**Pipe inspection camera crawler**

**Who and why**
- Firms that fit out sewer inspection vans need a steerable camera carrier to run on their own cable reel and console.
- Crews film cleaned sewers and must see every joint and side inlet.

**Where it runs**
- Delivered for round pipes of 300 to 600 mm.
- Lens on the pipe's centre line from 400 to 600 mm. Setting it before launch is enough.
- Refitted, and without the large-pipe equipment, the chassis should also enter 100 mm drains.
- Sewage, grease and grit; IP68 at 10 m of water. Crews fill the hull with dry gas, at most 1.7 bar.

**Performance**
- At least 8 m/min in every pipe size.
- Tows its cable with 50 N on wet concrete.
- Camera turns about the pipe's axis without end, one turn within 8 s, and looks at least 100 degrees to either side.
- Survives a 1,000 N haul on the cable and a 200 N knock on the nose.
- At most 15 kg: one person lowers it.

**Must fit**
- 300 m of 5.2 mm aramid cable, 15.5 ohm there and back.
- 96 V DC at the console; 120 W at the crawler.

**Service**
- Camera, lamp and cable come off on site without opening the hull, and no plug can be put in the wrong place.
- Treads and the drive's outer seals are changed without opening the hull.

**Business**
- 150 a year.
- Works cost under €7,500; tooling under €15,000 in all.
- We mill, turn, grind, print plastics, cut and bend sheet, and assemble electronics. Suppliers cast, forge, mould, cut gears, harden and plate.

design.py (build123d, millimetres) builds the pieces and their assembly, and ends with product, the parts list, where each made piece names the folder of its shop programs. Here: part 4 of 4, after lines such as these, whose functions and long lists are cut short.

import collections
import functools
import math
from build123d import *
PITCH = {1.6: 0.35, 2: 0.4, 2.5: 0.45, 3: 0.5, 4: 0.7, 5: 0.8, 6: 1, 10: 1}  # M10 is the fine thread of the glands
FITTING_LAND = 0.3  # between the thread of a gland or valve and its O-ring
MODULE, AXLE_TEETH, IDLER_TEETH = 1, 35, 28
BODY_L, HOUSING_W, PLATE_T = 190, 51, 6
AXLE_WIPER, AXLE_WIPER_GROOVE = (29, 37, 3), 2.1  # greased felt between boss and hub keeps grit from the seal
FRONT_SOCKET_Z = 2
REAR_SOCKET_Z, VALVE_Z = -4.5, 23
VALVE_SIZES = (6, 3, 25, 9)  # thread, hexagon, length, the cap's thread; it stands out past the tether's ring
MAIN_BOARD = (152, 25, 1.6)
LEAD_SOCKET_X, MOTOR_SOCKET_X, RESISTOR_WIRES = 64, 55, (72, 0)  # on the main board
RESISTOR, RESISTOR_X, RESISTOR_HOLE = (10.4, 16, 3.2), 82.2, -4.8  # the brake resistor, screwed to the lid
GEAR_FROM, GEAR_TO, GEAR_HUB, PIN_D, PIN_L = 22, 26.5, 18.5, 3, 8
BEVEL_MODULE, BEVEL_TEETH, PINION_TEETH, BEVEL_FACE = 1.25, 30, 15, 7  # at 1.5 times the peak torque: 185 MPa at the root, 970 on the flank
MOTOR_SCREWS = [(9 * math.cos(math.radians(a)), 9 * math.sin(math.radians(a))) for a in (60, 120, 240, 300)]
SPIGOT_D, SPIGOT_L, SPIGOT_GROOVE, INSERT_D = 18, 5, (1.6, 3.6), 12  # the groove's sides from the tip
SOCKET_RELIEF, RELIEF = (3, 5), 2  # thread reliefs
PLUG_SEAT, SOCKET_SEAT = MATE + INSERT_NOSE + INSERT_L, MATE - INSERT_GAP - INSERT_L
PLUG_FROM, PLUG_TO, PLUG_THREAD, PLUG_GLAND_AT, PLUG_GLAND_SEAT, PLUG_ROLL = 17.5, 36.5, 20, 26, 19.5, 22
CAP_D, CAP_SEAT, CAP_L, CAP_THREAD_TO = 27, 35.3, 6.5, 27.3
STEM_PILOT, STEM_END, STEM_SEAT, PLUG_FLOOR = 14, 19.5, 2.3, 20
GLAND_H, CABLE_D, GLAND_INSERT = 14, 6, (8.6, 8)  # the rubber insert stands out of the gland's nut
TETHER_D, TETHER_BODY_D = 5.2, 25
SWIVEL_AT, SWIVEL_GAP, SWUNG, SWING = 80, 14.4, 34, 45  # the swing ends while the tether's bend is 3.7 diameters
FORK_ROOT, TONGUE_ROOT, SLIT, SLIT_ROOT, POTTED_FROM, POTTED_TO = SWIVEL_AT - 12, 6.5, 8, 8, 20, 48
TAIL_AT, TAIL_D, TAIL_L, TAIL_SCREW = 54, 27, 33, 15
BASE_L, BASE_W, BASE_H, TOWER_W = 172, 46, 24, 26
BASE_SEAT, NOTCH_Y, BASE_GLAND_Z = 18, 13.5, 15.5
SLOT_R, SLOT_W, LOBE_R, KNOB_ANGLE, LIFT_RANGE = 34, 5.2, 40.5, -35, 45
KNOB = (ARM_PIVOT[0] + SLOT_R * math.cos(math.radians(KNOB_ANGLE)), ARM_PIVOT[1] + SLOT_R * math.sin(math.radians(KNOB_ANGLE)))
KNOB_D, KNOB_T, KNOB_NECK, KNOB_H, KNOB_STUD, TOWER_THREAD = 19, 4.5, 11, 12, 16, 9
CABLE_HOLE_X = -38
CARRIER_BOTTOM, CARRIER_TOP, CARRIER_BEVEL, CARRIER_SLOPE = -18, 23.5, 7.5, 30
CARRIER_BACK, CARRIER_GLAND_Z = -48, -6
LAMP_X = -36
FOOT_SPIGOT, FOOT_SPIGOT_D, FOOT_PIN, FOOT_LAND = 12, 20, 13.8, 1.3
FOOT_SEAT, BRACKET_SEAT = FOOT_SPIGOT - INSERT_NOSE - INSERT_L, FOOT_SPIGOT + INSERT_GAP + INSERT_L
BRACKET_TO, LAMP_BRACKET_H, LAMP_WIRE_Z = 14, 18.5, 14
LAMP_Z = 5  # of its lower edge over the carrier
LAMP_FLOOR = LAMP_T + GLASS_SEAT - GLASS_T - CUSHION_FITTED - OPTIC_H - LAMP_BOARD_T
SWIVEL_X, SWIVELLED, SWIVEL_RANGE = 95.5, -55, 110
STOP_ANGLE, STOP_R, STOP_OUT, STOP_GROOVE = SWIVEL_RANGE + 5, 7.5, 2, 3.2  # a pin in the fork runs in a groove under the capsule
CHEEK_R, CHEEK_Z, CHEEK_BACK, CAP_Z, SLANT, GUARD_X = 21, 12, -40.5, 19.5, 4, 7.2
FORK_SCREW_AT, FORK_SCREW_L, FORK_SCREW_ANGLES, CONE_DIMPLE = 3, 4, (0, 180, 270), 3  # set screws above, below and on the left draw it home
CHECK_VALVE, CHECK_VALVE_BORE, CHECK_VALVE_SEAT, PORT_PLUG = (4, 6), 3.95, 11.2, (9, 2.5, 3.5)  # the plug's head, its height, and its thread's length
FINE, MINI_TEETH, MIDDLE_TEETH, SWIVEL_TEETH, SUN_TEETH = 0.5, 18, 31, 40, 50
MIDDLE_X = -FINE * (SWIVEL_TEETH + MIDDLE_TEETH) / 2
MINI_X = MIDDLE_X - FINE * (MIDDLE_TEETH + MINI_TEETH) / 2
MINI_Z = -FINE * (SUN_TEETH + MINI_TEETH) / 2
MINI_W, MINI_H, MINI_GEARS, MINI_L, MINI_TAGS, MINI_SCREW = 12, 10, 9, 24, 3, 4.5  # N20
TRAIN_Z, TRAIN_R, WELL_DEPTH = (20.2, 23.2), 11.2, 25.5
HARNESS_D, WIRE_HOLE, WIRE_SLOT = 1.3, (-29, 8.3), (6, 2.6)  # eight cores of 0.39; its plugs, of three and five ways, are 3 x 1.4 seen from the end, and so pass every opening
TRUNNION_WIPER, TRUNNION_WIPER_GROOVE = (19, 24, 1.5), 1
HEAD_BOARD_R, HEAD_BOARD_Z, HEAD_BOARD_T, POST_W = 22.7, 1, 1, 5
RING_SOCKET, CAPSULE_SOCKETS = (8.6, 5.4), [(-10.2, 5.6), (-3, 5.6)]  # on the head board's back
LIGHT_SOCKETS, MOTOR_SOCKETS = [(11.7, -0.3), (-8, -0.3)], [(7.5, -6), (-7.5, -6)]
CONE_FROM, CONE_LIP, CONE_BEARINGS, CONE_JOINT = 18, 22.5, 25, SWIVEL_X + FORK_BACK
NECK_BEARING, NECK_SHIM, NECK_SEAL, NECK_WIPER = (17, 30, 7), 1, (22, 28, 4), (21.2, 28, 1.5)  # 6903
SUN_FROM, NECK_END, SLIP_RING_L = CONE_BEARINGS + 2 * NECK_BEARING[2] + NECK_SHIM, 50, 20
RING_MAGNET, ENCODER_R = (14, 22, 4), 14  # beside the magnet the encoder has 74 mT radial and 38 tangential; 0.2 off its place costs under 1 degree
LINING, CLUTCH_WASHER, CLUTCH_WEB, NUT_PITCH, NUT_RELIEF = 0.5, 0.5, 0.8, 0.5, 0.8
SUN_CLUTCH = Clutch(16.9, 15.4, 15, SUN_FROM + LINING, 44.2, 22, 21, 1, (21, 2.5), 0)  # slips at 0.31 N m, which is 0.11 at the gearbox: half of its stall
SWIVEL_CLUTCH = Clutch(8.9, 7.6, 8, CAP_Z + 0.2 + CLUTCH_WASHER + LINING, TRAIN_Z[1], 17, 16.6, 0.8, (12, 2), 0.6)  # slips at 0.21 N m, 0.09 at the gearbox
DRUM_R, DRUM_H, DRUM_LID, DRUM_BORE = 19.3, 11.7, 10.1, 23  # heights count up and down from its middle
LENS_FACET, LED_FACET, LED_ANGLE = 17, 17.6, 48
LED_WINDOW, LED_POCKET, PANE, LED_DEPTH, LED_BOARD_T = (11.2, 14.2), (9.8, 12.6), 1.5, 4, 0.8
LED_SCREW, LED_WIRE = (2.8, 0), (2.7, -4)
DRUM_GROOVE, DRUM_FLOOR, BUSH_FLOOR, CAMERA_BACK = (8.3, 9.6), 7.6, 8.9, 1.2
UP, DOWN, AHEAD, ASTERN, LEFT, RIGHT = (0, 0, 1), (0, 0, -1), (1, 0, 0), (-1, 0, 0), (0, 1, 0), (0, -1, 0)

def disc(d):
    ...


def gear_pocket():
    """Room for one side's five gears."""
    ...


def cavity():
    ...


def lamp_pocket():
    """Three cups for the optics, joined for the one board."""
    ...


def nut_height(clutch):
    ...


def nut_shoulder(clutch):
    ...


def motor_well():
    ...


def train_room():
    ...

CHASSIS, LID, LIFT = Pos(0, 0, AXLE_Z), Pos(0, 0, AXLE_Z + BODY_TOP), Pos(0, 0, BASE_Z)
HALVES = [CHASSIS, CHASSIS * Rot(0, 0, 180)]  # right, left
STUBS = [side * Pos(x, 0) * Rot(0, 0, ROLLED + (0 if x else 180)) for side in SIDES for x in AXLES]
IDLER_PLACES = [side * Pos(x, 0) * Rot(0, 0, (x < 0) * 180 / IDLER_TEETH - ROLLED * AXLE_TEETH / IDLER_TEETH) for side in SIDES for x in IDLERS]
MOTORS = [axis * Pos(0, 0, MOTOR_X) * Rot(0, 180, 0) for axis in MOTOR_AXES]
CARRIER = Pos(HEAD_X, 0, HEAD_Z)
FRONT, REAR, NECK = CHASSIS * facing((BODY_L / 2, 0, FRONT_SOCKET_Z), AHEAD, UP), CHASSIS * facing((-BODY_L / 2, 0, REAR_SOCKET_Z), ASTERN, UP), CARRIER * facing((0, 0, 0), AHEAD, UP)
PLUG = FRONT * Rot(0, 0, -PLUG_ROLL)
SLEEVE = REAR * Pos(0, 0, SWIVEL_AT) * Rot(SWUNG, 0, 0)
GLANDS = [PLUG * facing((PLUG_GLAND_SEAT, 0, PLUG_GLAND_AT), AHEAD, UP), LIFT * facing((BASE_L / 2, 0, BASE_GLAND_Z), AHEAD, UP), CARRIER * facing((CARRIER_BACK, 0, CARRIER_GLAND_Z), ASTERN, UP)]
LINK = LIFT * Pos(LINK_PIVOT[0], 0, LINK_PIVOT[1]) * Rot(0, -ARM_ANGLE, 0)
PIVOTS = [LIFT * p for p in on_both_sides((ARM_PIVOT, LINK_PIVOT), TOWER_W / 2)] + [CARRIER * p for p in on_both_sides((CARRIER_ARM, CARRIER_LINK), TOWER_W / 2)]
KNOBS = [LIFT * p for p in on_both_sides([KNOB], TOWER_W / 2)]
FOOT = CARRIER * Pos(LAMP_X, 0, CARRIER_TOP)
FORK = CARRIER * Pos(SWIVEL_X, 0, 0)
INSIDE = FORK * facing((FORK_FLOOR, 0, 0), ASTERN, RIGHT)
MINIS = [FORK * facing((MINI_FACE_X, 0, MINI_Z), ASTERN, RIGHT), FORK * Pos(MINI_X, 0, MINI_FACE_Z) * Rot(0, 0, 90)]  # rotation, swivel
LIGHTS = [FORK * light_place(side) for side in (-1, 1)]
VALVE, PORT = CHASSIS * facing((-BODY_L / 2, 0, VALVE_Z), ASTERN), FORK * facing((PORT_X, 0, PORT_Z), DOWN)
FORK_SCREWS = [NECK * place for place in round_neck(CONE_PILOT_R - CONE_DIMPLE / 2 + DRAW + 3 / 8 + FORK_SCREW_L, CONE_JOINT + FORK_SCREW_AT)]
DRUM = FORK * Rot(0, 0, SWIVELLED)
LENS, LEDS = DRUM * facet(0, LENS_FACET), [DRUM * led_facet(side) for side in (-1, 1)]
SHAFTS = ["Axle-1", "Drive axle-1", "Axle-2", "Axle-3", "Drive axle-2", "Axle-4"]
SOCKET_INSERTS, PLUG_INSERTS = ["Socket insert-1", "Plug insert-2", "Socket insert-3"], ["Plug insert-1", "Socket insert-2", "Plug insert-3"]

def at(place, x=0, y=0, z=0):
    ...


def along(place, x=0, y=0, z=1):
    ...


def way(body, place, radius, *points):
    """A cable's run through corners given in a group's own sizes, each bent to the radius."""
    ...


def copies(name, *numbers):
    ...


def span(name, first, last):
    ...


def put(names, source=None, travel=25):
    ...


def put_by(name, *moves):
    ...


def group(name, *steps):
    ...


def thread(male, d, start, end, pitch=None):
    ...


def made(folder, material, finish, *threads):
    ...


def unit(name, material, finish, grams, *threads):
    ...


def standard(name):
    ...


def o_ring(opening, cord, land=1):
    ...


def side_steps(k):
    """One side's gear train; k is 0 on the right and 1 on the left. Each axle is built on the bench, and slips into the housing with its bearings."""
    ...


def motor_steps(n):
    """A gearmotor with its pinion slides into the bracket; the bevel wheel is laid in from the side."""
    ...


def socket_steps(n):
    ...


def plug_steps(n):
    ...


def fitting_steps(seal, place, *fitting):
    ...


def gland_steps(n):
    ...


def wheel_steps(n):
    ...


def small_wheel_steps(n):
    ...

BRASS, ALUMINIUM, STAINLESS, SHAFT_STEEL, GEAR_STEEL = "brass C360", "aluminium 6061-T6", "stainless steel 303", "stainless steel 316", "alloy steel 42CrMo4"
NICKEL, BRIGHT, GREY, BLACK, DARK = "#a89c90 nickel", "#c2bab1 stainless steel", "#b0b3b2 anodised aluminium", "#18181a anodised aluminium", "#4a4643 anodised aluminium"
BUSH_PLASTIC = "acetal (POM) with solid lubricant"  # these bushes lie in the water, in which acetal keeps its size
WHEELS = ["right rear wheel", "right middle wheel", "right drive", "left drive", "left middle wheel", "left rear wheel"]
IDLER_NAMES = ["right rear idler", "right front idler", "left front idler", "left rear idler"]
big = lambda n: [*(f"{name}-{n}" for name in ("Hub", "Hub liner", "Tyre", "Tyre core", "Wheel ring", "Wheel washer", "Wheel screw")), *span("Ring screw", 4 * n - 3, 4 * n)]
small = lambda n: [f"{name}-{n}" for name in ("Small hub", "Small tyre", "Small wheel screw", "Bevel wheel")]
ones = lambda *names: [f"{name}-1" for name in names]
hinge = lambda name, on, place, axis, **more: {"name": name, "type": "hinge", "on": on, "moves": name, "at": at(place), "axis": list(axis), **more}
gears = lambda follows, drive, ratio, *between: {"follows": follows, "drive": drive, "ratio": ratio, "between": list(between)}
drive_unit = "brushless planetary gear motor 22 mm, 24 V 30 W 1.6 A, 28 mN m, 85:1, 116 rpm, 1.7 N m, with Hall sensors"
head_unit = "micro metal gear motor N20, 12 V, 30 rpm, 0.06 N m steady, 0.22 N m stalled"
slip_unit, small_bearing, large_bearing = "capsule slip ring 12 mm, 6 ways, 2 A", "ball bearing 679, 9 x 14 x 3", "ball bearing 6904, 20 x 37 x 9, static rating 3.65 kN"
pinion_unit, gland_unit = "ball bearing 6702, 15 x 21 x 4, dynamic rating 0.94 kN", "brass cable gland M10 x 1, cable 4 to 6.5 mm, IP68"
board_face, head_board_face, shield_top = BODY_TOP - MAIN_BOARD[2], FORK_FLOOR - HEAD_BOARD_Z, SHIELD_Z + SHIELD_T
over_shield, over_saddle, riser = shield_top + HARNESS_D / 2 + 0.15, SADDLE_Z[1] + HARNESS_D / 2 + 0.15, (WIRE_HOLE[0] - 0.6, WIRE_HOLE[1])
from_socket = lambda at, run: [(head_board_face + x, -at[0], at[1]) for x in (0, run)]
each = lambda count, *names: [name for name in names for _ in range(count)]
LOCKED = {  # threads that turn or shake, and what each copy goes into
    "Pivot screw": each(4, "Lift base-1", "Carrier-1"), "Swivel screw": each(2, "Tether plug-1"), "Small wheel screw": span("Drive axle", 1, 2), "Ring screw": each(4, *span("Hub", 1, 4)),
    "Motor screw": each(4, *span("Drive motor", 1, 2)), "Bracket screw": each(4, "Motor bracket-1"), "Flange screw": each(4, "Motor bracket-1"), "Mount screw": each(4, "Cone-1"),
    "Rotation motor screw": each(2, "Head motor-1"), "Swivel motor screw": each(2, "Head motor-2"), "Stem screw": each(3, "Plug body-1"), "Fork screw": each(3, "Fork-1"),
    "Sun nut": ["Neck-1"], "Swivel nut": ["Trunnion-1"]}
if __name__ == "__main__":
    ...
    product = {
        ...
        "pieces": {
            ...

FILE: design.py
            "Plug stem": made("plug_stem", STAINLESS, BRIGHT),
            "Plug body": made("plug_body", STAINLESS, BRIGHT, thread(False, PLUG_THREAD, CAP_THREAD_TO, CAP_SEAT)),
            "Port cap": made("port_cap", STAINLESS, BRIGHT, thread(True, PLUG_THREAD, -CAP_L, -RELIEF)),
            "Tether plug": made("tether_plug", STAINLESS, BRIGHT), "Tether sleeve": made("tether_sleeve", STAINLESS, BRIGHT),
            "Bend guard": made("bend_guard", "stainless steel 304", BRIGHT), "Tether tail": made("tether_tail", STAINLESS, BRIGHT),
            "Lift base": made("lift_base", ALUMINIUM, GREY, *[thread(False, 5, (KNOB[0], s * TOWER_W / 2, KNOB[1]), (KNOB[0], s * (TOWER_W / 2 - TOWER_THREAD), KNOB[1])) for s in (-1, 1)]),
            "Arm": made("arm", ALUMINIUM, GREY), "Link": made("link", ALUMINIUM, GREY), "Carrier": made("carrier", ALUMINIUM, GREY),
            "Knob": made("knob", STAINLESS, BRIGHT, thread(True, 5, -KNOB_STUD, -RELIEF)), "Hook post": made("hook_post", STAINLESS, BRIGHT),
            "Lamp foot": made("lamp_foot", ALUMINIUM, BLACK), "Lamp bracket": made("lamp_bracket", ALUMINIUM, BLACK), "Lamp body": made("lamp_body", ALUMINIUM, BLACK),
            "Lamp bezel": made("lamp_bezel", STAINLESS, BRIGHT), "Lamp board": made("lamp_board", "FR4", "white"),
            "Neck": made("neck", STAINLESS, BRIGHT, thread(True, SUN_CLUTCH.thread, nut_shoulder(SUN_CLUTCH) + NUT_RELIEF, NECK_END - RING_MAGNET[2], NUT_PITCH)),
            "Sun gear": made("sun_gear", BRASS, "brass"), "Sun washer": made("sun_washer", "stainless steel 304", BRIGHT),
            "Cone": made("cone", STAINLESS, BRIGHT), "Fork": made("fork", ALUMINIUM, DARK),
            "Cheek": made("cheek", ALUMINIUM, DARK), "Cheek cap": made("cheek_cap", ALUMINIUM, DARK), "Nose guard": made("nose_guard", "PA12", "black plastic"),
            "Motor mount": made("motor_mount", ALUMINIUM, "aluminium"), "Head board": made("head_board", "FR4", "green"),
            "Light board": made("light_board", "FR4", "black"), "Light window": made("light_window", "acrylic", "clear"), "Light cover": made("light_cover", "aluminium 5052-H32", DARK),
            "Pivot pin": made("pivot_pin", STAINLESS, BRIGHT), "Middle gear": made("middle_gear", BRASS, "brass"), "Gear shield": made("gear_shield", "PA12", "black plastic"),
            "Trunnion": made("trunnion", STAINLESS, BRIGHT, thread(True, SWIVEL_CLUTCH.thread, nut_shoulder(SWIVEL_CLUTCH) + NUT_RELIEF, nut_height(SWIVEL_CLUTCH) + SWIVEL_CLUTCH.nut[1], NUT_PITCH)),
            "Swivel gear": made("swivel_gear", BRASS, "brass"), "Swivel washer": made("swivel_washer", "stainless steel 304", BRIGHT),
            "Capsule": made("capsule", ALUMINIUM, "aluminium"), "Capsule lid": made("capsule_lid", ALUMINIUM, "aluminium"),
            "Lens bezel": made("lens_bezel", "stainless steel 304", BRIGHT), "LED board": made("led_board", "FR4", "white"),

            "Drive motor": unit(drive_unit, "steel", "black paint", 140, *[thread(False, 2, (x, y, 0), (x, y, -4.5)) for x, y in MOTOR_SCREWS]),
            "Drive shaft": unit(drive_unit, "steel", "steel", 4),
            "Head motor": unit(head_unit, "steel", "steel", 9.5, *[thread(False, 1.6, (s * MINI_SCREW, 0, 0), (s * MINI_SCREW, 0, -2.5)) for s in (-1, 1)]),
            "Head motor shaft": unit(head_unit, "steel", "steel", 0.5),
            # The bevel pairs come as lapped sets, and are packed with EP 2 gear grease, as are the spur gears
            "Bevel wheel": unit("bevel gear module 1.25, 30 teeth, case-hardened 60 HRC, greased, bore 14 with two flats", "steel", "steel", 31),
            "Bevel pinion": unit("bevel pinion module 1.25, 15 teeth, case-hardened 60 HRC, greased, ground journals 4 and 15, D bore 6", "steel", "steel", 14),
            "Head pinion": unit("motor pinion module 0.5, 18 teeth, D bore 3", "steel", "steel", 1.6),
            "Slip ring case": unit(slip_unit, "ABS", "black plastic", 5), "Slip ring rotor": unit(slip_unit, "ABS", "black plastic", 1),
            "Camera": unit("colour camera module 1/2.8 inch, 85 degree lens with focus drive and its driver, I2C, 12 V 1 W", "ABS", "black plastic", 6),
            "Swivel encoder": unit("magnetic encoder module 12 x 12, 12 bit, I2C, 3.3 V", "FR4", "green", 0.5),
            "Ring magnet": unit("ring magnet 22 x 14 x 4, magnetised across, neodymium", "steel", "nickel", 6.8),
            "Magnet": unit("disc magnet 4 x 4, magnetised across, neodymium", "steel", "nickel", 0.4),
            "Socket insert": unit("contact insert 12 mm, 8 sockets, 125 V 3 A, sealed, with key lug", "PBT-GF30", "black plastic", 2),
            "Plug insert": unit("contact insert 12 mm, 8 pins, 125 V 3 A, sealed, with key lug", "PBT-GF30", "black plastic", 2),
            "Gland": unit(gland_unit, "brass", "nickel", 13.5, thread(True, 10, 0, -5)), "Gland insert": unit(gland_unit, "rubber NBR", "black rubber", 0.3),
            # The valves' cores, which shut their bores, are left undrawn
            "Valve": unit("filling valve M6, 25 long, with tyre valve core", "brass", "nickel", 9, thread(True, 6, 0, -VALVE_SIZES[0]), thread(True, 7.7, VALVE_SIZES[2] - VALVE_SIZES[3], VALVE_SIZES[2], 0.8)),
            "Head valve": unit("press-in ball check valve insert 4 x 6, stainless, opens at 0.1 bar", "stainless steel 303", BRIGHT, 0.45),
            "Valve cap": unit("tyre valve cap with seal", "brass", "nickel", 2.3, thread(False, 7.7, -7, 0, 0.8)),
            "Head valve cap": unit("blanking plug M5 for air ports, hexagon socket 3, stainless", "stainless steel 304", BRIGHT, 1.5, thread(True, 5, 0, -PORT_PLUG[2])),
            "Brake resistor": unit("power resistor TO-220, 15 ohm, 50 W", "ceramic", "black plastic", 2),
            "Optic": unit("triple LED optic 20 mm, 40 degrees", "PC", "clear", 2), "Lamp glass": unit("toughened glass disc 22.8 x 2", "glass", "clear", 2),
            "Lens glass": unit("sapphire window 12.4 x 1.5", "glass", "clear", 0.7), "LED glass": unit("glass window 11 x 14 x 1.5", "glass", "clear", 0.6),
            "Gap pad": unit("thermal gap pad 18 x 22 x 1.75, insulating, 3 W/mK", "silicone", "grey rubber", 2),
            "Lamp thermal pad": unit("thermal gap pad 15 round x 0.5, insulating, 3 W/mK", "silicone", "grey rubber", 0.25),
            "Optic cushion": unit("silicone foam washer 18 x 21.4 x 2", "foam", "white rubber", 0.06),

            "Axle bearing inner": {"bought": "BEARING 6902"}, "Axle bearing outer": {"bought": "BEARING 6902"},
            "Wheel bearing inner": unit(large_bearing, "steel", "steel", 12), "Wheel bearing outer": unit(large_bearing, "steel", "steel", 24),
            "Pinion bearing inner": unit(pinion_unit, "steel", "steel", 1.3), "Pinion bearing outer": unit(pinion_unit, "steel", "steel", 2.3),
            "Nose bearing": unit("drawn cup needle bearing HK0408, 4 x 8 x 8", "steel", "steel", 1.6),
            "Neck bearing inner": {"bought": "BEARING 6903"}, "Neck bearing outer": {"bought": "BEARING 6903"},
            "Trunnion bearing inner": unit(small_bearing, "steel", "steel", 0.5), "Trunnion bearing outer": unit(small_bearing, "steel", "steel", 0.9),
            # Each bush is drawn as it is sold; pressing it in leaves 0.04 to 0.07 of play
            "Idler bush": unit("sintered bronze bush 10 x 14 x 5", "sintered bronze", "bronze", 2.5),
            "Pivot bush": unit("flanged plain bush 6 x 8 x 6, flange 12, acetal", BUSH_PLASTIC, "dark grey plastic", 0.3),
            "Capsule bush": unit("plain bush 6 x 8 x 3, acetal", BUSH_PLASTIC, "dark grey plastic", 0.1),
            "Axle seal": unit("rotary shaft seal 20 x 26 x 4, double-acting, FKM, 5 bar", "rubber FKM", "black rubber", 1.5),
            "Neck seal": unit("rotary shaft seal 22 x 28 x 4, double-acting, FKM, 5 bar", "rubber FKM", "black rubber", 1.6),
            "Trunnion seal": unit("rotary shaft seal 12 x 16 x 3, double-acting, FKM, 5 bar", "rubber FKM", "black rubber", 0.4),
            **{name: unit("felt wiper ring {} x {} x {}, polyester, greased".format(*sizes), "felt", "grey felt", grams)
               for name, sizes, grams in (("Axle wiper", AXLE_WIPER, 0.5), ("Neck wiper", NECK_WIPER, 0.15), ("Trunnion wiper", TRUNNION_WIPER, 0.1))},
            "Tether grommet": unit("cable sealing grommet for 5 mm cable in a 9 mm seat, NBR", "rubber NBR", "black rubber", 0.3),
            "Tail liner": unit("rubber tube 5 x 7 x 79, NBR", "rubber NBR", "black rubber", 1.8),
            "Wire sleeve": unit("silicone sleeve 1.5 x 3 x 7", "silicone", "grey rubber", 0.05), "Short wire sleeve": unit("silicone sleeve 1.5 x 3 x 3", "silicone", "grey rubber", 0.02),
            "Tether potting": unit("epoxy potting resin", "epoxy resin", "black plastic", 2.1),  # poured from the open front; the tether's aramid is splayed in it, and pulls it against the plug's shoulder
            **{name: {"bought": f"O-ring {size}, NBR 70, stretched into its groove", "material": "rubber NBR", "finish": "black rubber"}
               for name, size in (("Spigot seal", "15 x 1.5"), ("Cone seal", "47 x 1.5"), ("Capsule seal", "21 x 1"))},
            "Bracket seal": {"bought": "ORING 3x1"},
            "Lid seal": o_ring(cavity(), 1.5), "Side seal": o_ring(gear_pocket(), 1.5), "Foot seal": o_ring(disc(INSERT_D), 1, FOOT_LAND), "Plug seal": o_ring(disc(PLUG_THREAD), 1),
            "Stem seal": o_ring(disc(STEM_PILOT), 1), "Gland seal": o_ring(disc(10), 1, FITTING_LAND), "Valve seal": o_ring(disc(6), 1, FITTING_LAND), "Port seal": o_ring(disc(5), 1, FITTING_LAND),
            "Wire seal": o_ring(disc(4), 1, 0.8), "Bezel seal": o_ring(lamp_pocket(), 1, 1.5), "Well seal": o_ring(motor_well(), 1, 0.8), "Cap seal": o_ring(train_room(), 1, 0.8),

            **{name: standard(f"ISO4762 {size}") for name, size in {
                "Side screw": "M3x8", "Flange screw": "M3x8", "Lid screw": "M3x12", "Board screw": "M2.5x6", "Wheel screw": "M6x16", "Socket screw": "M2.5x10",
                "Base screw": "M4x25", "Post screw": "M5x18", "Lamp screw": "M3x30", "Lamp board screw": "M2x5", "Mount screw": "M2x8", "Rotation motor screw": "M1.6x3",
                "Swivel motor screw": "M1.6x4", "Head board screw": "M2x5", "Guard screw": "M2x6", "Cheek screw": "M2.5x8", "Long cap screw": "M2x12", "Cap screw": "M2x6",
                "Resistor screw": "M3x8", "Stem screw": "M2x8", "LED screw": "M1.6x3"}.items()},
            **{name: standard(size) for name, size in {
                "Ring screw": "ISO10642 M3x8", "Bracket screw": "ISO10642 M3x12", "Foot screw": "ISO10642 M3x8", "Bezel screw": "ISO10642 M3x10", "Capsule screw": "ISO10642 M2x5",
                "Motor screw": "ISO10642 M2x5", "Tail screw": "ISO4026 M3x10", "Base washer": "ISO7089 M4",
                "Gear pin": "ISO2338 3x8", "Cheek pin": "ISO2338 3x8", "Stop pin": "ISO2338 3x8", "Key pin": "ISO2338 2x10", "Bracket pin": "ISO2338 6x10", "Board pin": "ISO2338 2.5x6"}.items()},
            "Cross pin": unit("hardened dowel pin 3 m6 x 24, steel, ISO 8734", "hardened steel, 60 HRC", "ground steel", 1.3),
            "Idler pin": unit("hardened dowel pin 10 m6 x 14, steel, ISO 8734", "hardened steel, 60 HRC", "ground steel", 8.6),
            "Locking pin": unit("hardened dowel pin 3 m6 x 8, stainless C1, ISO 8734", "stainless steel 420", BRIGHT, 0.44),
            "Wheel washer": unit("conical spring washer DIN 6796 M6, 6.4 x 14 x 1.5, stainless", "stainless steel 304", BRIGHT, 1.4),
            "Friction washer": unit("friction disc 5.3 x 12 x 1, moulded brake lining, friction 0.45", "phenolic laminate", "dark grey plastic", 0.2),
            "Lock washer": unit("conical spring washer DIN 6796 M5, 5.3 x 11 x 1.2, stainless", "stainless steel 304", BRIGHT, 0.7),
            "Lamp set screw": unit("cone point set screw ISO4027 M3x8, stainless", "stainless steel 304", BRIGHT, 0.3, thread(True, 3, 0, -6.9)),
            "Fork screw": unit("cone point set screw ISO4027 M3x4, stainless", "stainless steel 304", BRIGHT, 0.13, thread(True, 3, 0, 1.1 - FORK_SCREW_L)),
            "Sun spring": {**unit("wave spring washer 17.2 x 21.6 x 0.3, 3 waves, 1.6 high, 40 N at 1.0", "spring steel", "steel", 0.32), "flexible": True},
            "Swivel spring": {**unit("curved spring washer 9.1 x 16.6 x 0.35, 1.5 high, 40 N at 0.8", "spring steel", "steel", 0.42), "flexible": True},
            **{name: unit(f"friction disc {c.d + 0.2:g} x {c.lining} x {LINING}, dry clutch lining, friction 0.4", "phenolic laminate", "dark grey plastic", 0.1)
               for name, c in (("Sun lining", SUN_CLUTCH), ("Swivel lining", SWIVEL_CLUTCH))},
            **{name: unit(f"slotted round nut M{c.thread}x{NUT_PITCH}, {c.nut[0]} wide, {c.nut[1]} thick, brass", "brass", "brass", grams, thread(False, c.thread, 0, c.nut[1], NUT_PITCH))
               for name, c, grams in (("Sun nut", SUN_CLUTCH, 3.5), ("Swivel nut", SWIVEL_CLUTCH, 1.05))},
            "Inner shim": unit("shim ring 17 x 21 x 1", "steel", "steel", 0.9), "Outer shim": unit("shim ring 26 x 30 x 1", "steel", "steel", 1.3),
            "Pinion shim": unit("shim ring 18 x 21 x 0.2", "steel", "steel", 0.14), "Swivel spacer": unit("shim ring 8 x 9 x 0.6", "steel", "steel", 0.06),
            "Small wheel screw": unit("button head screw with collar ISO 7380-2 M6x10, stainless", "stainless steel 304", BRIGHT, 4, thread(True, 6, 0, -10)),
            "Pivot screw": unit("shoulder screw 6 x 7, M5, stainless", "stainless steel 304", BRIGHT, 5, thread(True, 5, 0, -6)),
            "Swivel screw": unit("dog point set screw ISO4028 M5x8, brass", "brass", "nickel", 0.85, thread(True, 5, 0, -5.25)),
            "Light screw": unit("button head screw M2x4", "stainless steel 304", BRIGHT, 0.15, thread(True, 2, 0, -4)),
            "Lens screw": unit("countersunk screw M1.6x4", "stainless steel 304", BRIGHT, 0.07, thread(True, 1.6, -0.7, -4)),
        },
        "bodies": {
            "chassis": ["Housing-1"],
            **{name: [shaft, *(f"{piece}-{k}" for piece in ("Cross pin", "Axle gear", "Axle bearing inner", "Wheel bearing inner")), *copies("Locking pin", 2 * k - 1, 2 * k), *wheel]
               for k, name, shaft, wheel in zip(range(1, 7), WHEELS, SHAFTS, (big(1), small(1), big(2), big(3), small(2), big(4)))},
            **{name: [f"Idler-{k}", f"Idler bush-{k}"] for k, name in enumerate(IDLER_NAMES, 1)},
            **{f"{side} motor": [f"{name}-{k}" for name in ("Drive shaft", "Bevel pinion", "Pinion bearing inner")] for k, side in ((1, "right"), (2, "left"))},
            "tether": ones("Tether sleeve", "Bend guard", "Tether tail", "Tail liner", "Tail screw"),
            "lift": ["Arm-1", *copies("Pivot bush", 1, 5)], "left arm": ["Arm-2", *copies("Pivot bush", 2, 6)],
            "link": [*ones("Link", "Hook post", "Post screw"), *copies("Pivot bush", 3, 4, 7, 8)],
            "right knob": ["Knob-1"], "left knob": ["Knob-2"],
            "carrier": [*ones("Carrier", "Lamp foot", "Lamp bracket", "Lamp set screw", "Wire seal", "Lamp body", "Lamp board", "Bezel seal", "Lamp bezel",
                              "Neck", "Slip ring case", "Inner shim", "Sun gear", "Sun washer", "Sun spring", "Sun nut", "Ring magnet"),
                        *span("Pivot screw", 5, 8), "Gland-3", "Gland insert-3", "Gland seal-3", *span("Foot seal", 1, 2), "Socket-3", *span("Socket screw", 9, 12), *span("Key pin", 5, 7),
                        *copies("Spigot seal", 3, 6), *copies("Socket insert", 3, 4), *copies("Plug insert", 3, 4), "Coupling ring-3", *span("Foot screw", 1, 4), *span("Lamp screw", 1, 2),
                        *span("Lamp board screw", 1, 2), *(f"{name}-{k}" for k in (1, 2, 3) for name in ("Lamp thermal pad", "Optic", "Optic cushion", "Lamp glass")), *span("Bezel screw", 1, 6),
                        *span("Neck bearing inner", 1, 2), *span("Sun lining", 1, 2)],
            "rotation": [*ones("Fork", "Cone", "Neck seal", "Cone seal", "Slip ring rotor", "Motor mount", "Head board", "Nose guard", "Pivot pin", "Magnet", "Well seal", "Cheek", "Trunnion seal",
                               "Trunnion bearing outer", "Gear pin", "Cap seal", "Cheek cap", "Neck wiper", "Trunnion wiper", "Outer shim", "Stop pin", "Gear shield", "Head valve", "Head valve cap"),
                         "Port seal-1", *span("Fork screw", 1, 3), *span("Mount screw", 1, 4), *span("Light screw", 1, 4), *span("Cap screw", 1, 4),
                         *(f"{name}-{k}" for k in (1, 2) for name in ("Neck bearing outer", "Head motor", "Rotation motor screw", "Swivel motor screw", "Board pin", "Head board screw",
                                                                      "Light board", "Light window", "Light cover", "Guard screw", "Cheek screw", "Cheek pin", "Long cap screw", "Wire sleeve"))],
            "rotation pinion": ["Head motor shaft-1", "Head pinion-1"], "swivel pinion": ["Head motor shaft-2", "Head pinion-2"], "middle gear": ["Middle gear-1"],
            "swivel": [*ones("Capsule", "Trunnion", "Trunnion bearing inner", "Swivel gear", "Swivel spacer", "Swivel spring", "Swivel nut", "Camera", "Lens glass", "Lens bezel", "Capsule lid", "Capsule bush", "Swivel encoder"),
                       *span("Lens screw", 1, 4), *span("Capsule screw", 1, 6), *(f"{name}-{k}" for k in (1, 2) for name in ("LED board", "LED screw", "LED glass", "Short wire sleeve", "Capsule seal", "Swivel washer", "Swivel lining"))],
        },
        "joins": [
            # The inner rings are pressed on their axles; the outer rings slip into housing and side plate, between shoulders
            *[[name, shaft, "press"] for k, shaft in enumerate(SHAFTS, 1) for name in (f"Axle bearing inner-{k}", f"Wheel bearing inner-{k}", f"Cross pin-{k}", *copies("Locking pin", 2 * k - 1, 2 * k))],
            *[[f"Axle seal-{k}", f"Side plate-{(k + 2) // 3}", "press"] for k in range(1, 7)],
            *[[f"{a}-{k}", b or f"Idler-{k}", "press"] for k in range(1, 5) for a, b in (("Idler pin", "Housing-1"), ("Idler bush", None))],
            *[[f"{a}-{k}", b or f"Bevel pinion-{k}", "press"] for k in (1, 2) for a, b in (("Nose bearing", "Motor bracket-1"), ("Bracket pin", "Motor bracket-1"), ("Board pin", "Motor mount-1"), ("Pinion bearing inner", None))],
            *[[f"{a}-{k}", f"{b}-{k}", "glue"] for k in (1, 2) for a, b in (("Bevel pinion", "Drive shaft"), ("Bevel wheel", "Drive axle"), ("Head pinion", "Head motor shaft"))],  # retaining compound; the flats drive
            *[[f"Axle wiper-{k}", f"Side plate-{(k + 2) // 3}", "glue"] for k in range(1, 7)], [*ones("Trunnion wiper", "Cheek"), "glue"], [*ones("Neck wiper", "Cone"), "glue"],  # each wiper is stuck in its seat
            *[[f"Hub liner-{k}", f"Hub-{k}", "glue"] for k in range(1, 5)],
            *[[f"Small tyre-{k}", f"Small hub-{k}", "glue"] for k in (1, 2)], *[[f"Gap pad-{k}", "Lid-1", "glue"] for k in (1, 2, 3)],
            *[[f"Key pin-{k}", b, "glue"] for k, b in enumerate([*each(2, *span("Socket", 1, 3)), "Lamp foot-1"], 1)],
            *[[a, b, "glue"] for a, b in zip([*SOCKET_INSERTS, *PLUG_INSERTS, "Socket insert-4", "Plug insert-4"], [*span("Socket", 1, 3), *ones("Plug stem", "Tether plug", "Neck", "Lamp foot", "Lamp bracket")])],
            *[[f"{screw}-{k}", b, "glue"] for screw, tapped in LOCKED.items() for k, b in enumerate(tapped, 1)],  # medium thread locker
            *[[f"Bracket screw-{k}", "Housing-1", "glue"] for k in range(1, 5)],  # sealant under each head keeps sewage out of its hole
            *[[*ones(a, b), how] for a, b, how in (("Bend guard", "Tether sleeve", "glue"), ("Bend guard", "Tether tail", "glue"), ("Tether potting", "Tether plug", "glue"),
                                                   ("Tether grommet", "Tether plug", "press"), ("Tail liner", "Tether tail", "press"))],
            *[[f"{a}-{k}", "Fork-1", "press"] for k in (1, 2) for a in ("Wire sleeve", "Cheek pin")], *[[f"Short wire sleeve-{k}", "Capsule-1", "press"] for k in (1, 2)],
            *[[f"Pivot bush-{k}", b, "press"] for k, b in enumerate(2 * ["Arm-1", "Arm-2", "Link-1", "Link-1"], 1)],
            *[[f"Lamp glass-{k}", "Lamp bezel-1", "glue"] for k in (1, 2, 3)],
            *[[f"{a}-{k}", b, "press"] for k in (1, 2) for a, b in (("Neck bearing inner", "Neck-1"), ("Neck bearing outer", "Cone-1"))],
            *[[f"{a}-{k}", b, "glue"] for k in (1, 2) for a, b in (("Light board", "Fork-1"), ("Light window", "Fork-1"), ("LED glass", "Capsule-1"))],
            *[[*ones(a, b), "press"] for a, b in (("Stop pin", "Fork"), ("Head valve", "Fork"), ("Neck seal", "Cone"), ("Pivot pin", "Fork"), ("Trunnion seal", "Cheek"),
                                                  ("Trunnion bearing inner", "Trunnion"), ("Gear pin", "Cheek"), ("Capsule bush", "Capsule lid"))],
            [*ones("Trunnion bearing outer", "Cheek"), "glue"],  # retaining compound holds it against the water's thrust on the capsule
            *[[*ones(a, b), "glue"] for a, b in (("Slip ring case", "Neck"), ("Ring magnet", "Neck"), ("Magnet", "Pivot pin"), ("Camera", "Capsule"),
                                                 ("Lens glass", "Capsule"), ("Swivel encoder", "Capsule lid"))],
        ],

        "joints": [
            *[hinge(name, "chassis", place * Pos(0, 0, GEAR_TO), LEFT) for name, place in zip(WHEELS + IDLER_NAMES, STUBS + IDLER_PLACES)],
            hinge("right motor", "chassis", MOTORS[0], along(MOTORS[0], z=-1)), hinge("left motor", "chassis", MOTORS[1], along(MOTORS[1])),
            hinge("tether", "chassis", SLEEVE, along(SLEEVE, 1, 0, 0), range=[-SWING - SWUNG, SWING - SWUNG], slack=True),
            *[{**hinge(name, "chassis", place, along(place)), "type": "screw", "pitch": PITCH[5], "range": [0, 3600], "comes_out": True} for name, place in zip(("right knob", "left knob"), KNOBS)],
            hinge("lift", "chassis", PIVOTS[0], RIGHT, range=[-LIFT_RANGE, LIFT_RANGE], after={"right knob": 180, "left knob": 180},
                  holds_by=["Friction washer-1", "Arm-1"]),
            hinge("left arm", "chassis", PIVOTS[1], RIGHT), hinge("link", "chassis", PIVOTS[2], RIGHT), hinge("carrier", "lift", PIVOTS[4], RIGHT),
            hinge("rotation", "carrier", NECK * Pos(0, 0, CONE_BEARINGS + NECK_BEARING[2]), AHEAD), hinge("rotation pinion", "rotation", MINIS[0], AHEAD),
            hinge("swivel", "rotation", FORK, UP, range=[-STOP_ANGLE - SWIVELLED, STOP_ANGLE - SWIVELLED]),  # the controller stays 5 degrees short of each stop
            hinge("middle gear", "rotation", FORK * Pos(MIDDLE_X, 0, TRAIN_Z[0]), UP), hinge("swivel pinion", "rotation", MINIS[1], UP),
        ],
        "loops": [{"between": [body, "carrier"], "at": at(PIVOTS[k]), "axis": list(RIGHT)} for body, k in (("left arm", 5), ("link", 6))],
        "stops": [{"joint": joint, "at": s * reach - drawn, "between": ones(*pair)} for s in (-1, 1) for joint, reach, drawn, pair in (
            ("lift", LIFT_RANGE, 0, ("Arm", "Knob")), ("swivel", STOP_ANGLE, SWIVELLED, ("Capsule lid", "Stop pin")), ("tether", SWING, SWUNG, ("Tether sleeve", "Tether plug")))],
        "couples": [
            *[pair for ahead, k, behind in ((3, 2, 2), (2, 1, 1), (4, 3, 5), (5, 4, 6)) for pair in (
                gears(IDLER_NAMES[k - 1], WHEELS[ahead - 1], -AXLE_TEETH / IDLER_TEETH, f"Idler-{k}", f"Axle gear-{ahead}"),
                gears(WHEELS[behind - 1], IDLER_NAMES[k - 1], -IDLER_TEETH / AXLE_TEETH, f"Axle gear-{behind}", f"Idler-{k}"))],
            *[gears(f"{side} motor", f"{side} middle wheel", BEVEL_TEETH / PINION_TEETH, f"Bevel pinion-{k}", f"Bevel wheel-{k}") for k, side in ((1, "right"), (2, "left"))],
            gears("rotation pinion", "rotation", SUN_TEETH / MINI_TEETH, "Head pinion-1", "Sun gear-1"),
            gears("middle gear", "swivel", -SWIVEL_TEETH / MIDDLE_TEETH, "Middle gear-1", "Swivel gear-1"),
            gears("swivel pinion", "middle gear", -MIDDLE_TEETH / MINI_TEETH, "Head pinion-2", "Middle gear-1"),
        ],
        "drives": [
            # Each motor turns its middle axle, and through the idlers all three wheels of its side; its torque is stated at the front one
            *[{"joint": f"{side} drive", "by": [f"Drive motor-{k}", f"Drive shaft-{k}"], "rated": 3.0, "peak": 3.8, "speed": 324} for k, side in ((1, "right"), (2, "left"))],
            {"joint": "rotation", "by": ["Head motor-1", "Head motor shaft-1"], "rated": 0.16, "peak": 0.31, "speed": 54},  # the head's peaks are where the clutches slip; the motors would stall at 0.55 and 0.4
            {"joint": "swivel", "by": ["Head motor-2", "Head motor shaft-2"], "rated": 0.12, "peak": 0.21, "speed": 60},
        ],
        "rolls": {"along": list(AHEAD), "wheels": [[WHEELS[k], f"Tyre-{n}"] for n, k in enumerate((0, 2, 3, 5), 1)]},
        "tools": [{"on": "Lens glass-1", "at": at(LENS), "payload_kg": 0}],
        # Rails   96 V, 2 A    from the console, over doubled cores and contacts to the main board (2.5 A fuse, clamp from 111 V, parts for 150 V and more)
        #                      two cores of 0.34 mm2 a pole are 15.5 ohm on a reel of 300 m: 120 W arrive at 69 V and 1.74 A
        #                      the console's stop button cuts it, and the drives stop when the data fail
        #         24 V, 5.5 A  main board's step-down converter, for the wheel motors; from 24.8 V a comparator switches the brake resistor across it,
        #                      with or without the tether's feed, when the crawler is hauled back
        #         12 V, 2 A    a 60 V converter on the 24 V rail. It leaves the hull only through two current-limited switches, which shut off on a short:
        #                      0.8 A through the lift's cable and the slip ring to the head, 0.65 A to the lamp
        #         3.3 V        a regulator on the main board and one on the head board
        # Wheel motors and their Hall sensors: a three-phase driver each on the main board, by the two motor leads; a shunt and the driver's comparator chop at 2 A; shorted windings brake
        # Tilt sensor: on the main board.  Pressure sensors: on the main board and the head board; housing and head have a filling valve each
        # Data: one RS-485 pair from console to main board to head board, with a 24 V TVS array at each of its three plugs; video passes through on its own pair
        #       the tether's return drops up to 15.5 V, so all transceivers, the console's too, take 25 V of common mode, and the console's video input floats
        # Lamp: 9 LEDs in three strings, each held at 150 mA, dimmed by its switch on the main board.  Side lights and capsule lights: 18 LEDs, dimmed by a switch on the head board
        # Rotation and swivel motors: the head board's double H-bridge, 0.2 A each where its clutch slips, 0.4 A stalled.  Rotation encoder: on the head board, by the ring magnet
        # Camera, its focus drive, swivel encoder and capsule lights: one harness from the head board (0.2 A fuse) through the hollow trunnion; focus and encoder share its I2C pair
        # Leads are plugged to the main board and the head board, and are long enough to be plugged with the lid or board held outside.
        # Those that run together are drawn as one cable, without their plugs, and in the head without their slack but for the slip ring's
        "cables": [
            {"d": TETHER_D, "finish": "#d8202a plastic", "through": way("chassis", REAR, 0, (0, 0, PLUG_SEAT), (0, 0, FORK_ROOT)) + way("tether", SLEEVE, 60, (0, 0, SLIT_ROOT), (0, 0, TAIL_AT + TAIL_L + 6), (-6, 0, TAIL_AT + TAIL_L + 60))},
            *[{"d": 2.2, "finish": "grey plastic", "through": way("chassis", half, 6.6, (BODY_L / 2 + SOCKET_SEAT, 0, z), (85, 0, z), (85, 0, 15.4), (38, -8, 15.4), (38, 6, 15.4), (LEAD_SOCKET_X, 6, 15.4), (LEAD_SOCKET_X, 6, board_face))}
              for half, z in zip(HALVES, (FRONT_SOCKET_Z, REAR_SOCKET_Z + 3))],
            *[{"d": 2, "finish": "black plastic", "through": way("chassis", half, 6, (86.2, -6, -4.8), (86.2, -6, 12.5), (31, -10, 12.5), (31, 3, 12.5), (MOTOR_SOCKET_X, 3, 12.5), (MOTOR_SOCKET_X, 3, board_face))} for half in HALVES],
            {"d": 1, "finish": "red plastic", "through": way("chassis", LID, 3, (RESISTOR_X, RESISTOR[1] / 2, -1.6), (RESISTOR_X, 11.5, -1.6), (RESISTOR_X, 11.5, -8), (*RESISTOR_WIRES, -8), (*RESISTOR_WIRES, -MAIN_BOARD[2]))},
            {"d": 2.5, "finish": "grey plastic", "through": way("chassis", PLUG, 8, (0, 0, PLUG_SEAT), (0, 0, PLUG_GLAND_AT), (PLUG_GLAND_SEAT - 5, 0, PLUG_GLAND_AT))},
            {"d": CABLE_D, "finish": "black rubber", "through": [
                *way("chassis", GLANDS[0], 0, (0, 0, -5), (0, 0, GLAND_H)), ["chassis", [120, 16, 106], [-0.35, -0.2, 0.9]],
                *way("chassis", LIFT, 18, (BASE_L / 2 + GLAND_H, 0, BASE_GLAND_Z), (CABLE_HOLE_X, 0, BASE_GLAND_Z), (CABLE_HOLE_X, 0, 62)),
                ["link", [-46, 0, 194], [-0.45, 0, 0.9]], ["link", [-58, 0, 222], [0, 0, 1]], ["link", [-33, 0, 245], [1, 0, 0]],
                *way("carrier", GLANDS[2], 0, (0, 0, GLAND_H + 2), (0, 0, -5))]},
            {"d": 2, "finish": "grey plastic", "through": way("carrier", CARRIER, 6, (CARRIER_BACK + 5, 0, CARRIER_GLAND_Z - 1), (-39, 0, CARRIER_GLAND_Z - 1), (-28, 0, 0), (SOCKET_SEAT, 0, 0))},
            {"d": 1.5, "finish": "red plastic", "through": way("carrier", CARRIER, 6, (CARRIER_BACK + 5, 0, CARRIER_GLAND_Z + 1), (LAMP_X, 0, CARRIER_GLAND_Z + 1), (LAMP_X, 0, CARRIER_TOP + FOOT_SEAT))},
            *[{"d": 0.8, "finish": colour, "through": way("carrier", FOOT, 2.4, (-2, y, BRACKET_SEAT), (-2, y, LAMP_Z + LAMP_WIRE_Z + 1.1), (BRACKET_TO + LAMP_FLOOR, y, LAMP_Z + LAMP_WIRE_Z + 1.1))}
              for y, colour in ((-1, "red plastic"), (1, "black plastic"))],
            {"d": 3, "finish": "grey plastic", "through": way("carrier", NECK, 0, (0, 0, PLUG_SEAT), (0, 0, NECK_END - SLIP_RING_L))},
            {"d": 1.5, "finish": "grey plastic", "through": way("rotation", INSIDE, 4.5, (0, 0, -1.5), (0, 0, -8), (*RING_SOCKET, -8), (*RING_SOCKET, HEAD_BOARD_Z))},
            {"d": 0.8, "finish": "red plastic", "through": way("rotation", FORK, 2.4, *from_socket(MOTOR_SOCKETS[0], 12), (-30, -6.6, -13.5), (-27, -6.8, MINI_Z), (-22.6, -6.8, MINI_Z), (-22.2, -4.2, MINI_Z))},
            {"d": 0.8, "finish": "red plastic", "through": way("rotation", FORK, 2.4, *from_socket(MOTOR_SOCKETS[1], 8), (-33, 7.5, -10.2), (MINI_X, 4.2, -10.2))},
            *[{"d": 1, "finish": "white plastic", "through": way("rotation", FORK, 3, *from_socket(socket_at, 5), (-35, s * 7.7, 0), (-31.9, s * 7.7, 0), (-25.4, s * 14.3, 0))} for s, socket_at in zip((-1, 1), LIGHT_SOCKETS)],
            {"d": HARNESS_D, "finish": "grey plastic", "through": [
                *way("rotation", FORK, 4, *from_socket(CAPSULE_SOCKETS[0], 3), (-36, riser[1], 4), (*riser, 4), (*riser, over_shield), (-23.5, riser[1], over_shield), (-15, 0, over_shield),
                     (-9.5, 0, over_saddle), (0.6, 0, over_saddle), (0.6, 0, CAP_Z)),
                *way("swivel", DRUM, 4, (0, 0, DRUM_H), (0, 0, 6), (-3, 0, 0), (CAMERA_BACK, 0, -4))]},
            *[{"d": 1, "finish": "white plastic", "through": way("swivel", place, 0, (*LED_WIRE, -LED_DEPTH), (*LED_WIRE, 6.3 - LED_FACET))} for place in LEDS],
            {"d": 0.8, "finish": "grey plastic", "through": way("swivel", DRUM, 2.5, (-4.5, 3, 1 - DRUM_FLOOR), (-4.5, 3, -3), (CAMERA_BACK, 3, -3))},
        ],
        "order": [
            put("Housing-1"), group("drive", put("Motor bracket-1"), put(span("Bracket pin", 1, 2), DOWN), *motor_steps(1), *motor_steps(2), put(span("Bracket seal", 1, 4), DOWN)),
            put("@drive", UP, 60), put(span("Bracket screw", 1, 4), DOWN), *side_steps(0), *side_steps(1), *socket_steps(1), *socket_steps(2),
            *fitting_steps("Valve seal-1", VALVE, "Valve-1"), put("Valve cap-1", ASTERN), put("Lid seal-1", UP),
            group("lid", put("Lid-1"), put(span("Gap pad", 1, 3), DOWN), put("Main board-1", DOWN), put(span("Board screw", 1, 4), DOWN), put("Brake resistor-1", DOWN), put("Resistor screw-1", DOWN)),
            put("@lid", UP), put(span("Lid screw", 1, 8), UP),
            *[step for n in (1, 2) for step in small_wheel_steps(n)], *[step for n in (1, 2, 3, 4) for step in wheel_steps(n)],

            put("Lift base-1", UP), put(span("Base washer", 1, 4), UP), put(span("Base screw", 1, 4), UP, 35), *gland_steps(2),
            group("link", put("Link-1"), *[put_by(f"Pivot bush-{k}", [6 * v for v in along(PIVOTS[k - 1], z=-1)], [20 * v for v in along(LINK)]) for k in (3, 4, 7, 8)], put("Hook post-1", RIGHT), put("Post screw-1", RIGHT)),
            put("@link", UP), put("Pivot screw-3", RIGHT), put("Pivot screw-4", LEFT),
            group("carrier", put("Carrier-1"), *gland_steps(3), *socket_steps(3),
                  group("foot", put("Lamp foot-1"), put("Socket insert-4", UP), put("Key pin-7", UP), put("Foot seal-1", DOWN), put("Foot seal-2", UP)), put("@foot", UP), put(span("Foot screw", 1, 4), UP)),
            put("@carrier", AHEAD, 60), put("Pivot screw-7", RIGHT), put("Pivot screw-8", LEFT),
            *[step for k, out, inward in ((1, RIGHT, LEFT), (2, LEFT, RIGHT)) for step in (
                group(f"arm {k}", put(f"Arm-{k}"), put(copies("Pivot bush", k, k + 4), inward)), put(f"Friction washer-{k}", out), put(f"@arm {k}", out), put(copies("Pivot screw", k, k + 4), out),
                put(f"Friction washer-{k + 2}", out), put(f"Lock washer-{k}", out), put(f"Knob-{k}", out))],
            group("lift plug", put("Plug stem-1"), *plug_steps(1),
                  group("plug body", put("Plug body-1"), put("Stem seal-1", ASTERN), put("Plug seal-1", AHEAD)), put("@plug body", AHEAD), put(span("Stem screw", 1, 3), ASTERN),
                  *gland_steps(1), put("Port cap-1", AHEAD)), put("@lift plug", AHEAD),

            group("lamp", put("Lamp body-1"), put(span("Lamp thermal pad", 1, 3), AHEAD), put("Lamp board-1", AHEAD), put(span("Lamp board screw", 1, 2), AHEAD), put(span("Optic", 1, 3), AHEAD), put(span("Optic cushion", 1, 3), AHEAD), put("Bezel seal-1", AHEAD),
                  group("bezel", put("Lamp bezel-1"), put(span("Lamp glass", 1, 3), ASTERN)), put("@bezel", AHEAD), put(span("Bezel screw", 1, 6), AHEAD),
                  group("bracket", put("Lamp bracket-1"), put("Plug insert-4", DOWN), put("Wire seal-1", AHEAD)), put("@bracket", ASTERN), put(span("Lamp screw", 1, 2), ASTERN, 45)),
            put("@lamp", UP), put("Lamp set screw-1", LEFT),

            group("capsule", put("Capsule-1"), put_by("Camera-1", [-5 * v for v in along(LENS)], (0, 0, -25)), put("Lens glass-1", along(LENS)), put("Lens bezel-1", along(LENS)), put(span("Lens screw", 1, 4), along(LENS)),
                  *[put(f"{name}-{k}", along(place)) for k, place in enumerate(LEDS, 1) for name in ("Short wire sleeve", "LED board", "LED screw", "LED glass")],
                  group("capsule lid", put("Capsule lid-1"), put("Capsule bush-1", DOWN), put("Capsule seal-1", UP), put("Swivel encoder-1", UP)), put("@capsule lid", DOWN), put(span("Capsule screw", 1, 3), DOWN),
                  group("trunnion", put("Trunnion-1"), put("Capsule seal-2", DOWN)), put("@trunnion", UP), put(span("Capsule screw", 4, 6), UP)),
            group("cheek", put("Cheek-1"), put("Trunnion seal-1", DOWN), put("Trunnion wiper-1", DOWN), put(ones("Trunnion bearing outer", "Trunnion bearing inner"), UP), put("Gear pin-1", UP),
                  put(["Head motor-2", "Head motor shaft-2"], DOWN), put(span("Swivel motor screw", 1, 2), UP), put("Head pinion-2", UP)),
            group("rotation drive", put("Motor mount-1"), put(span("Board pin", 1, 2), AHEAD), put(["Head motor-1", "Head motor shaft-1"], AHEAD), put(span("Rotation motor screw", 1, 2), ASTERN), put("Head pinion-1", ASTERN)),
            group("cone", put("Cone-1"), put("Neck seal-1", ASTERN), put("Neck wiper-1", ASTERN), put(ones("Neck bearing outer", "Neck bearing inner"), AHEAD), put("Outer shim-1", AHEAD), put("Inner shim-1", AHEAD),
                  put(["Neck bearing outer-2", "Neck bearing inner-2"], AHEAD), put("Cone seal-1", AHEAD)),
            group("neck", put("Neck-1"), *plug_steps(3), put("@cone", AHEAD, 35), *[put(name, AHEAD) for name in ("Sun lining-1", "Sun gear-1", "Sun lining-2", *ones("Sun washer", "Sun spring", "Sun nut", "Ring magnet"))],
                  # The mesh and the slip ring's drive are made in the open, and the rotation is run and its encoder trimmed before the fork goes on
                  put(ones("Slip ring case", "Slip ring rotor"), AHEAD, 30), put("@rotation drive", AHEAD), put(span("Mount screw", 1, 4), AHEAD), put("Head board-1", AHEAD), put(span("Head board screw", 1, 2), AHEAD)),
            group("pivot", put("Pivot pin-1"), put("Magnet-1", DOWN)),
            group("head", put("Fork-1"), put("@pivot", UP), put(["Stop pin-1", *span("Cheek pin", 1, 2)], UP), put("Head valve-1", DOWN), *fitting_steps("Port seal-1", PORT, "Head valve cap-1"),
                  put("Nose guard-1", AHEAD), put(span("Guard screw", 1, 2), AHEAD),
                  *[step for k, place in enumerate(LIGHTS, 1) for step in (*(put(f"{name}-{k}", along(place)) for name in ("Wire sleeve", "Light board", "Light window", "Light cover")), put(copies("Light screw", 2 * k - 1, 2 * k), along(place)))],
                  put("@capsule", UP, 40), put("Well seal-1", UP), put("@cheek", UP, 45), put(span("Cheek screw", 1, 2), UP),
                  *[put(name, UP) for name in ("Swivel washer-1", "Swivel lining-1", "Swivel gear-1", "Swivel lining-2", "Swivel washer-2", *ones("Swivel spacer", "Swivel spring", "Swivel nut", "Middle gear", "Gear shield", "Cap seal", "Cheek cap"))],
                  put([*span("Long cap screw", 1, 2), *span("Cap screw", 1, 4)], UP),
                  # The fork's leads are plugged to the board's back, and fold into their pocket as the cone is pushed in
                  put("@neck", ASTERN, 35), *[put(f"Fork screw-{k}", along(place)) for k, place in enumerate(FORK_SCREWS, 1)]),
            put("@head", AHEAD),
            group("tether plug", put("Tether plug-1"), put("Tether grommet-1", ASTERN, 35), {"put": ["Tether potting-1"], "in_place": "poured"}, *plug_steps(2),
                  put("Tether sleeve-1", along(SLEEVE), 30), put("Swivel screw-1", DOWN), put("Swivel screw-2", UP), put("Bend guard-1", along(SLEEVE)),
                  group("tail", put("Tether tail-1"), put("Tail liner-1", along(SLEEVE, z=-1), 35), put("Tail screw-1", UP)), put("@tail", along(SLEEVE), 60)), put("@tether plug", ASTERN),
        ],
        "show": [
            {"move": {"right knob": 180, "left knob": 180}, "seconds": 0.4}, {"move": {"lift": -35}, "seconds": 0.8}, {"move": {"lift": 20}, "seconds": 1},
            {"move": {"right knob": 0, "left knob": 0}, "seconds": 0.4}, {"light": True, "move": {"swivel": -SWIVELLED}, "seconds": 0.8},
            {"move": {"roll": 360}, "seconds": 2, "steady": True}, {"move": {"swivel": 90 - SWIVELLED}, "seconds": 1}, {"move": {"rotation": 360}, "seconds": 2.5},
        ],
        "spec": {"grams": 12500,
                 "volts": 96, "watts": 120, "ip": 68,
                 "loads": [{"in": "Housing-1", "bar": 1.7}, {"on": "Tether potting-1", "newtons": 1000, "way": list(ASTERN)},  # the highest filling; a stuck crawler pulled back
                           {"on": "Nose guard-1", "newtons": 200, "way": list(ASTERN)}, {"joint": "right drive", "newton_metres": 3.8}]},  # driven against an obstacle
    }
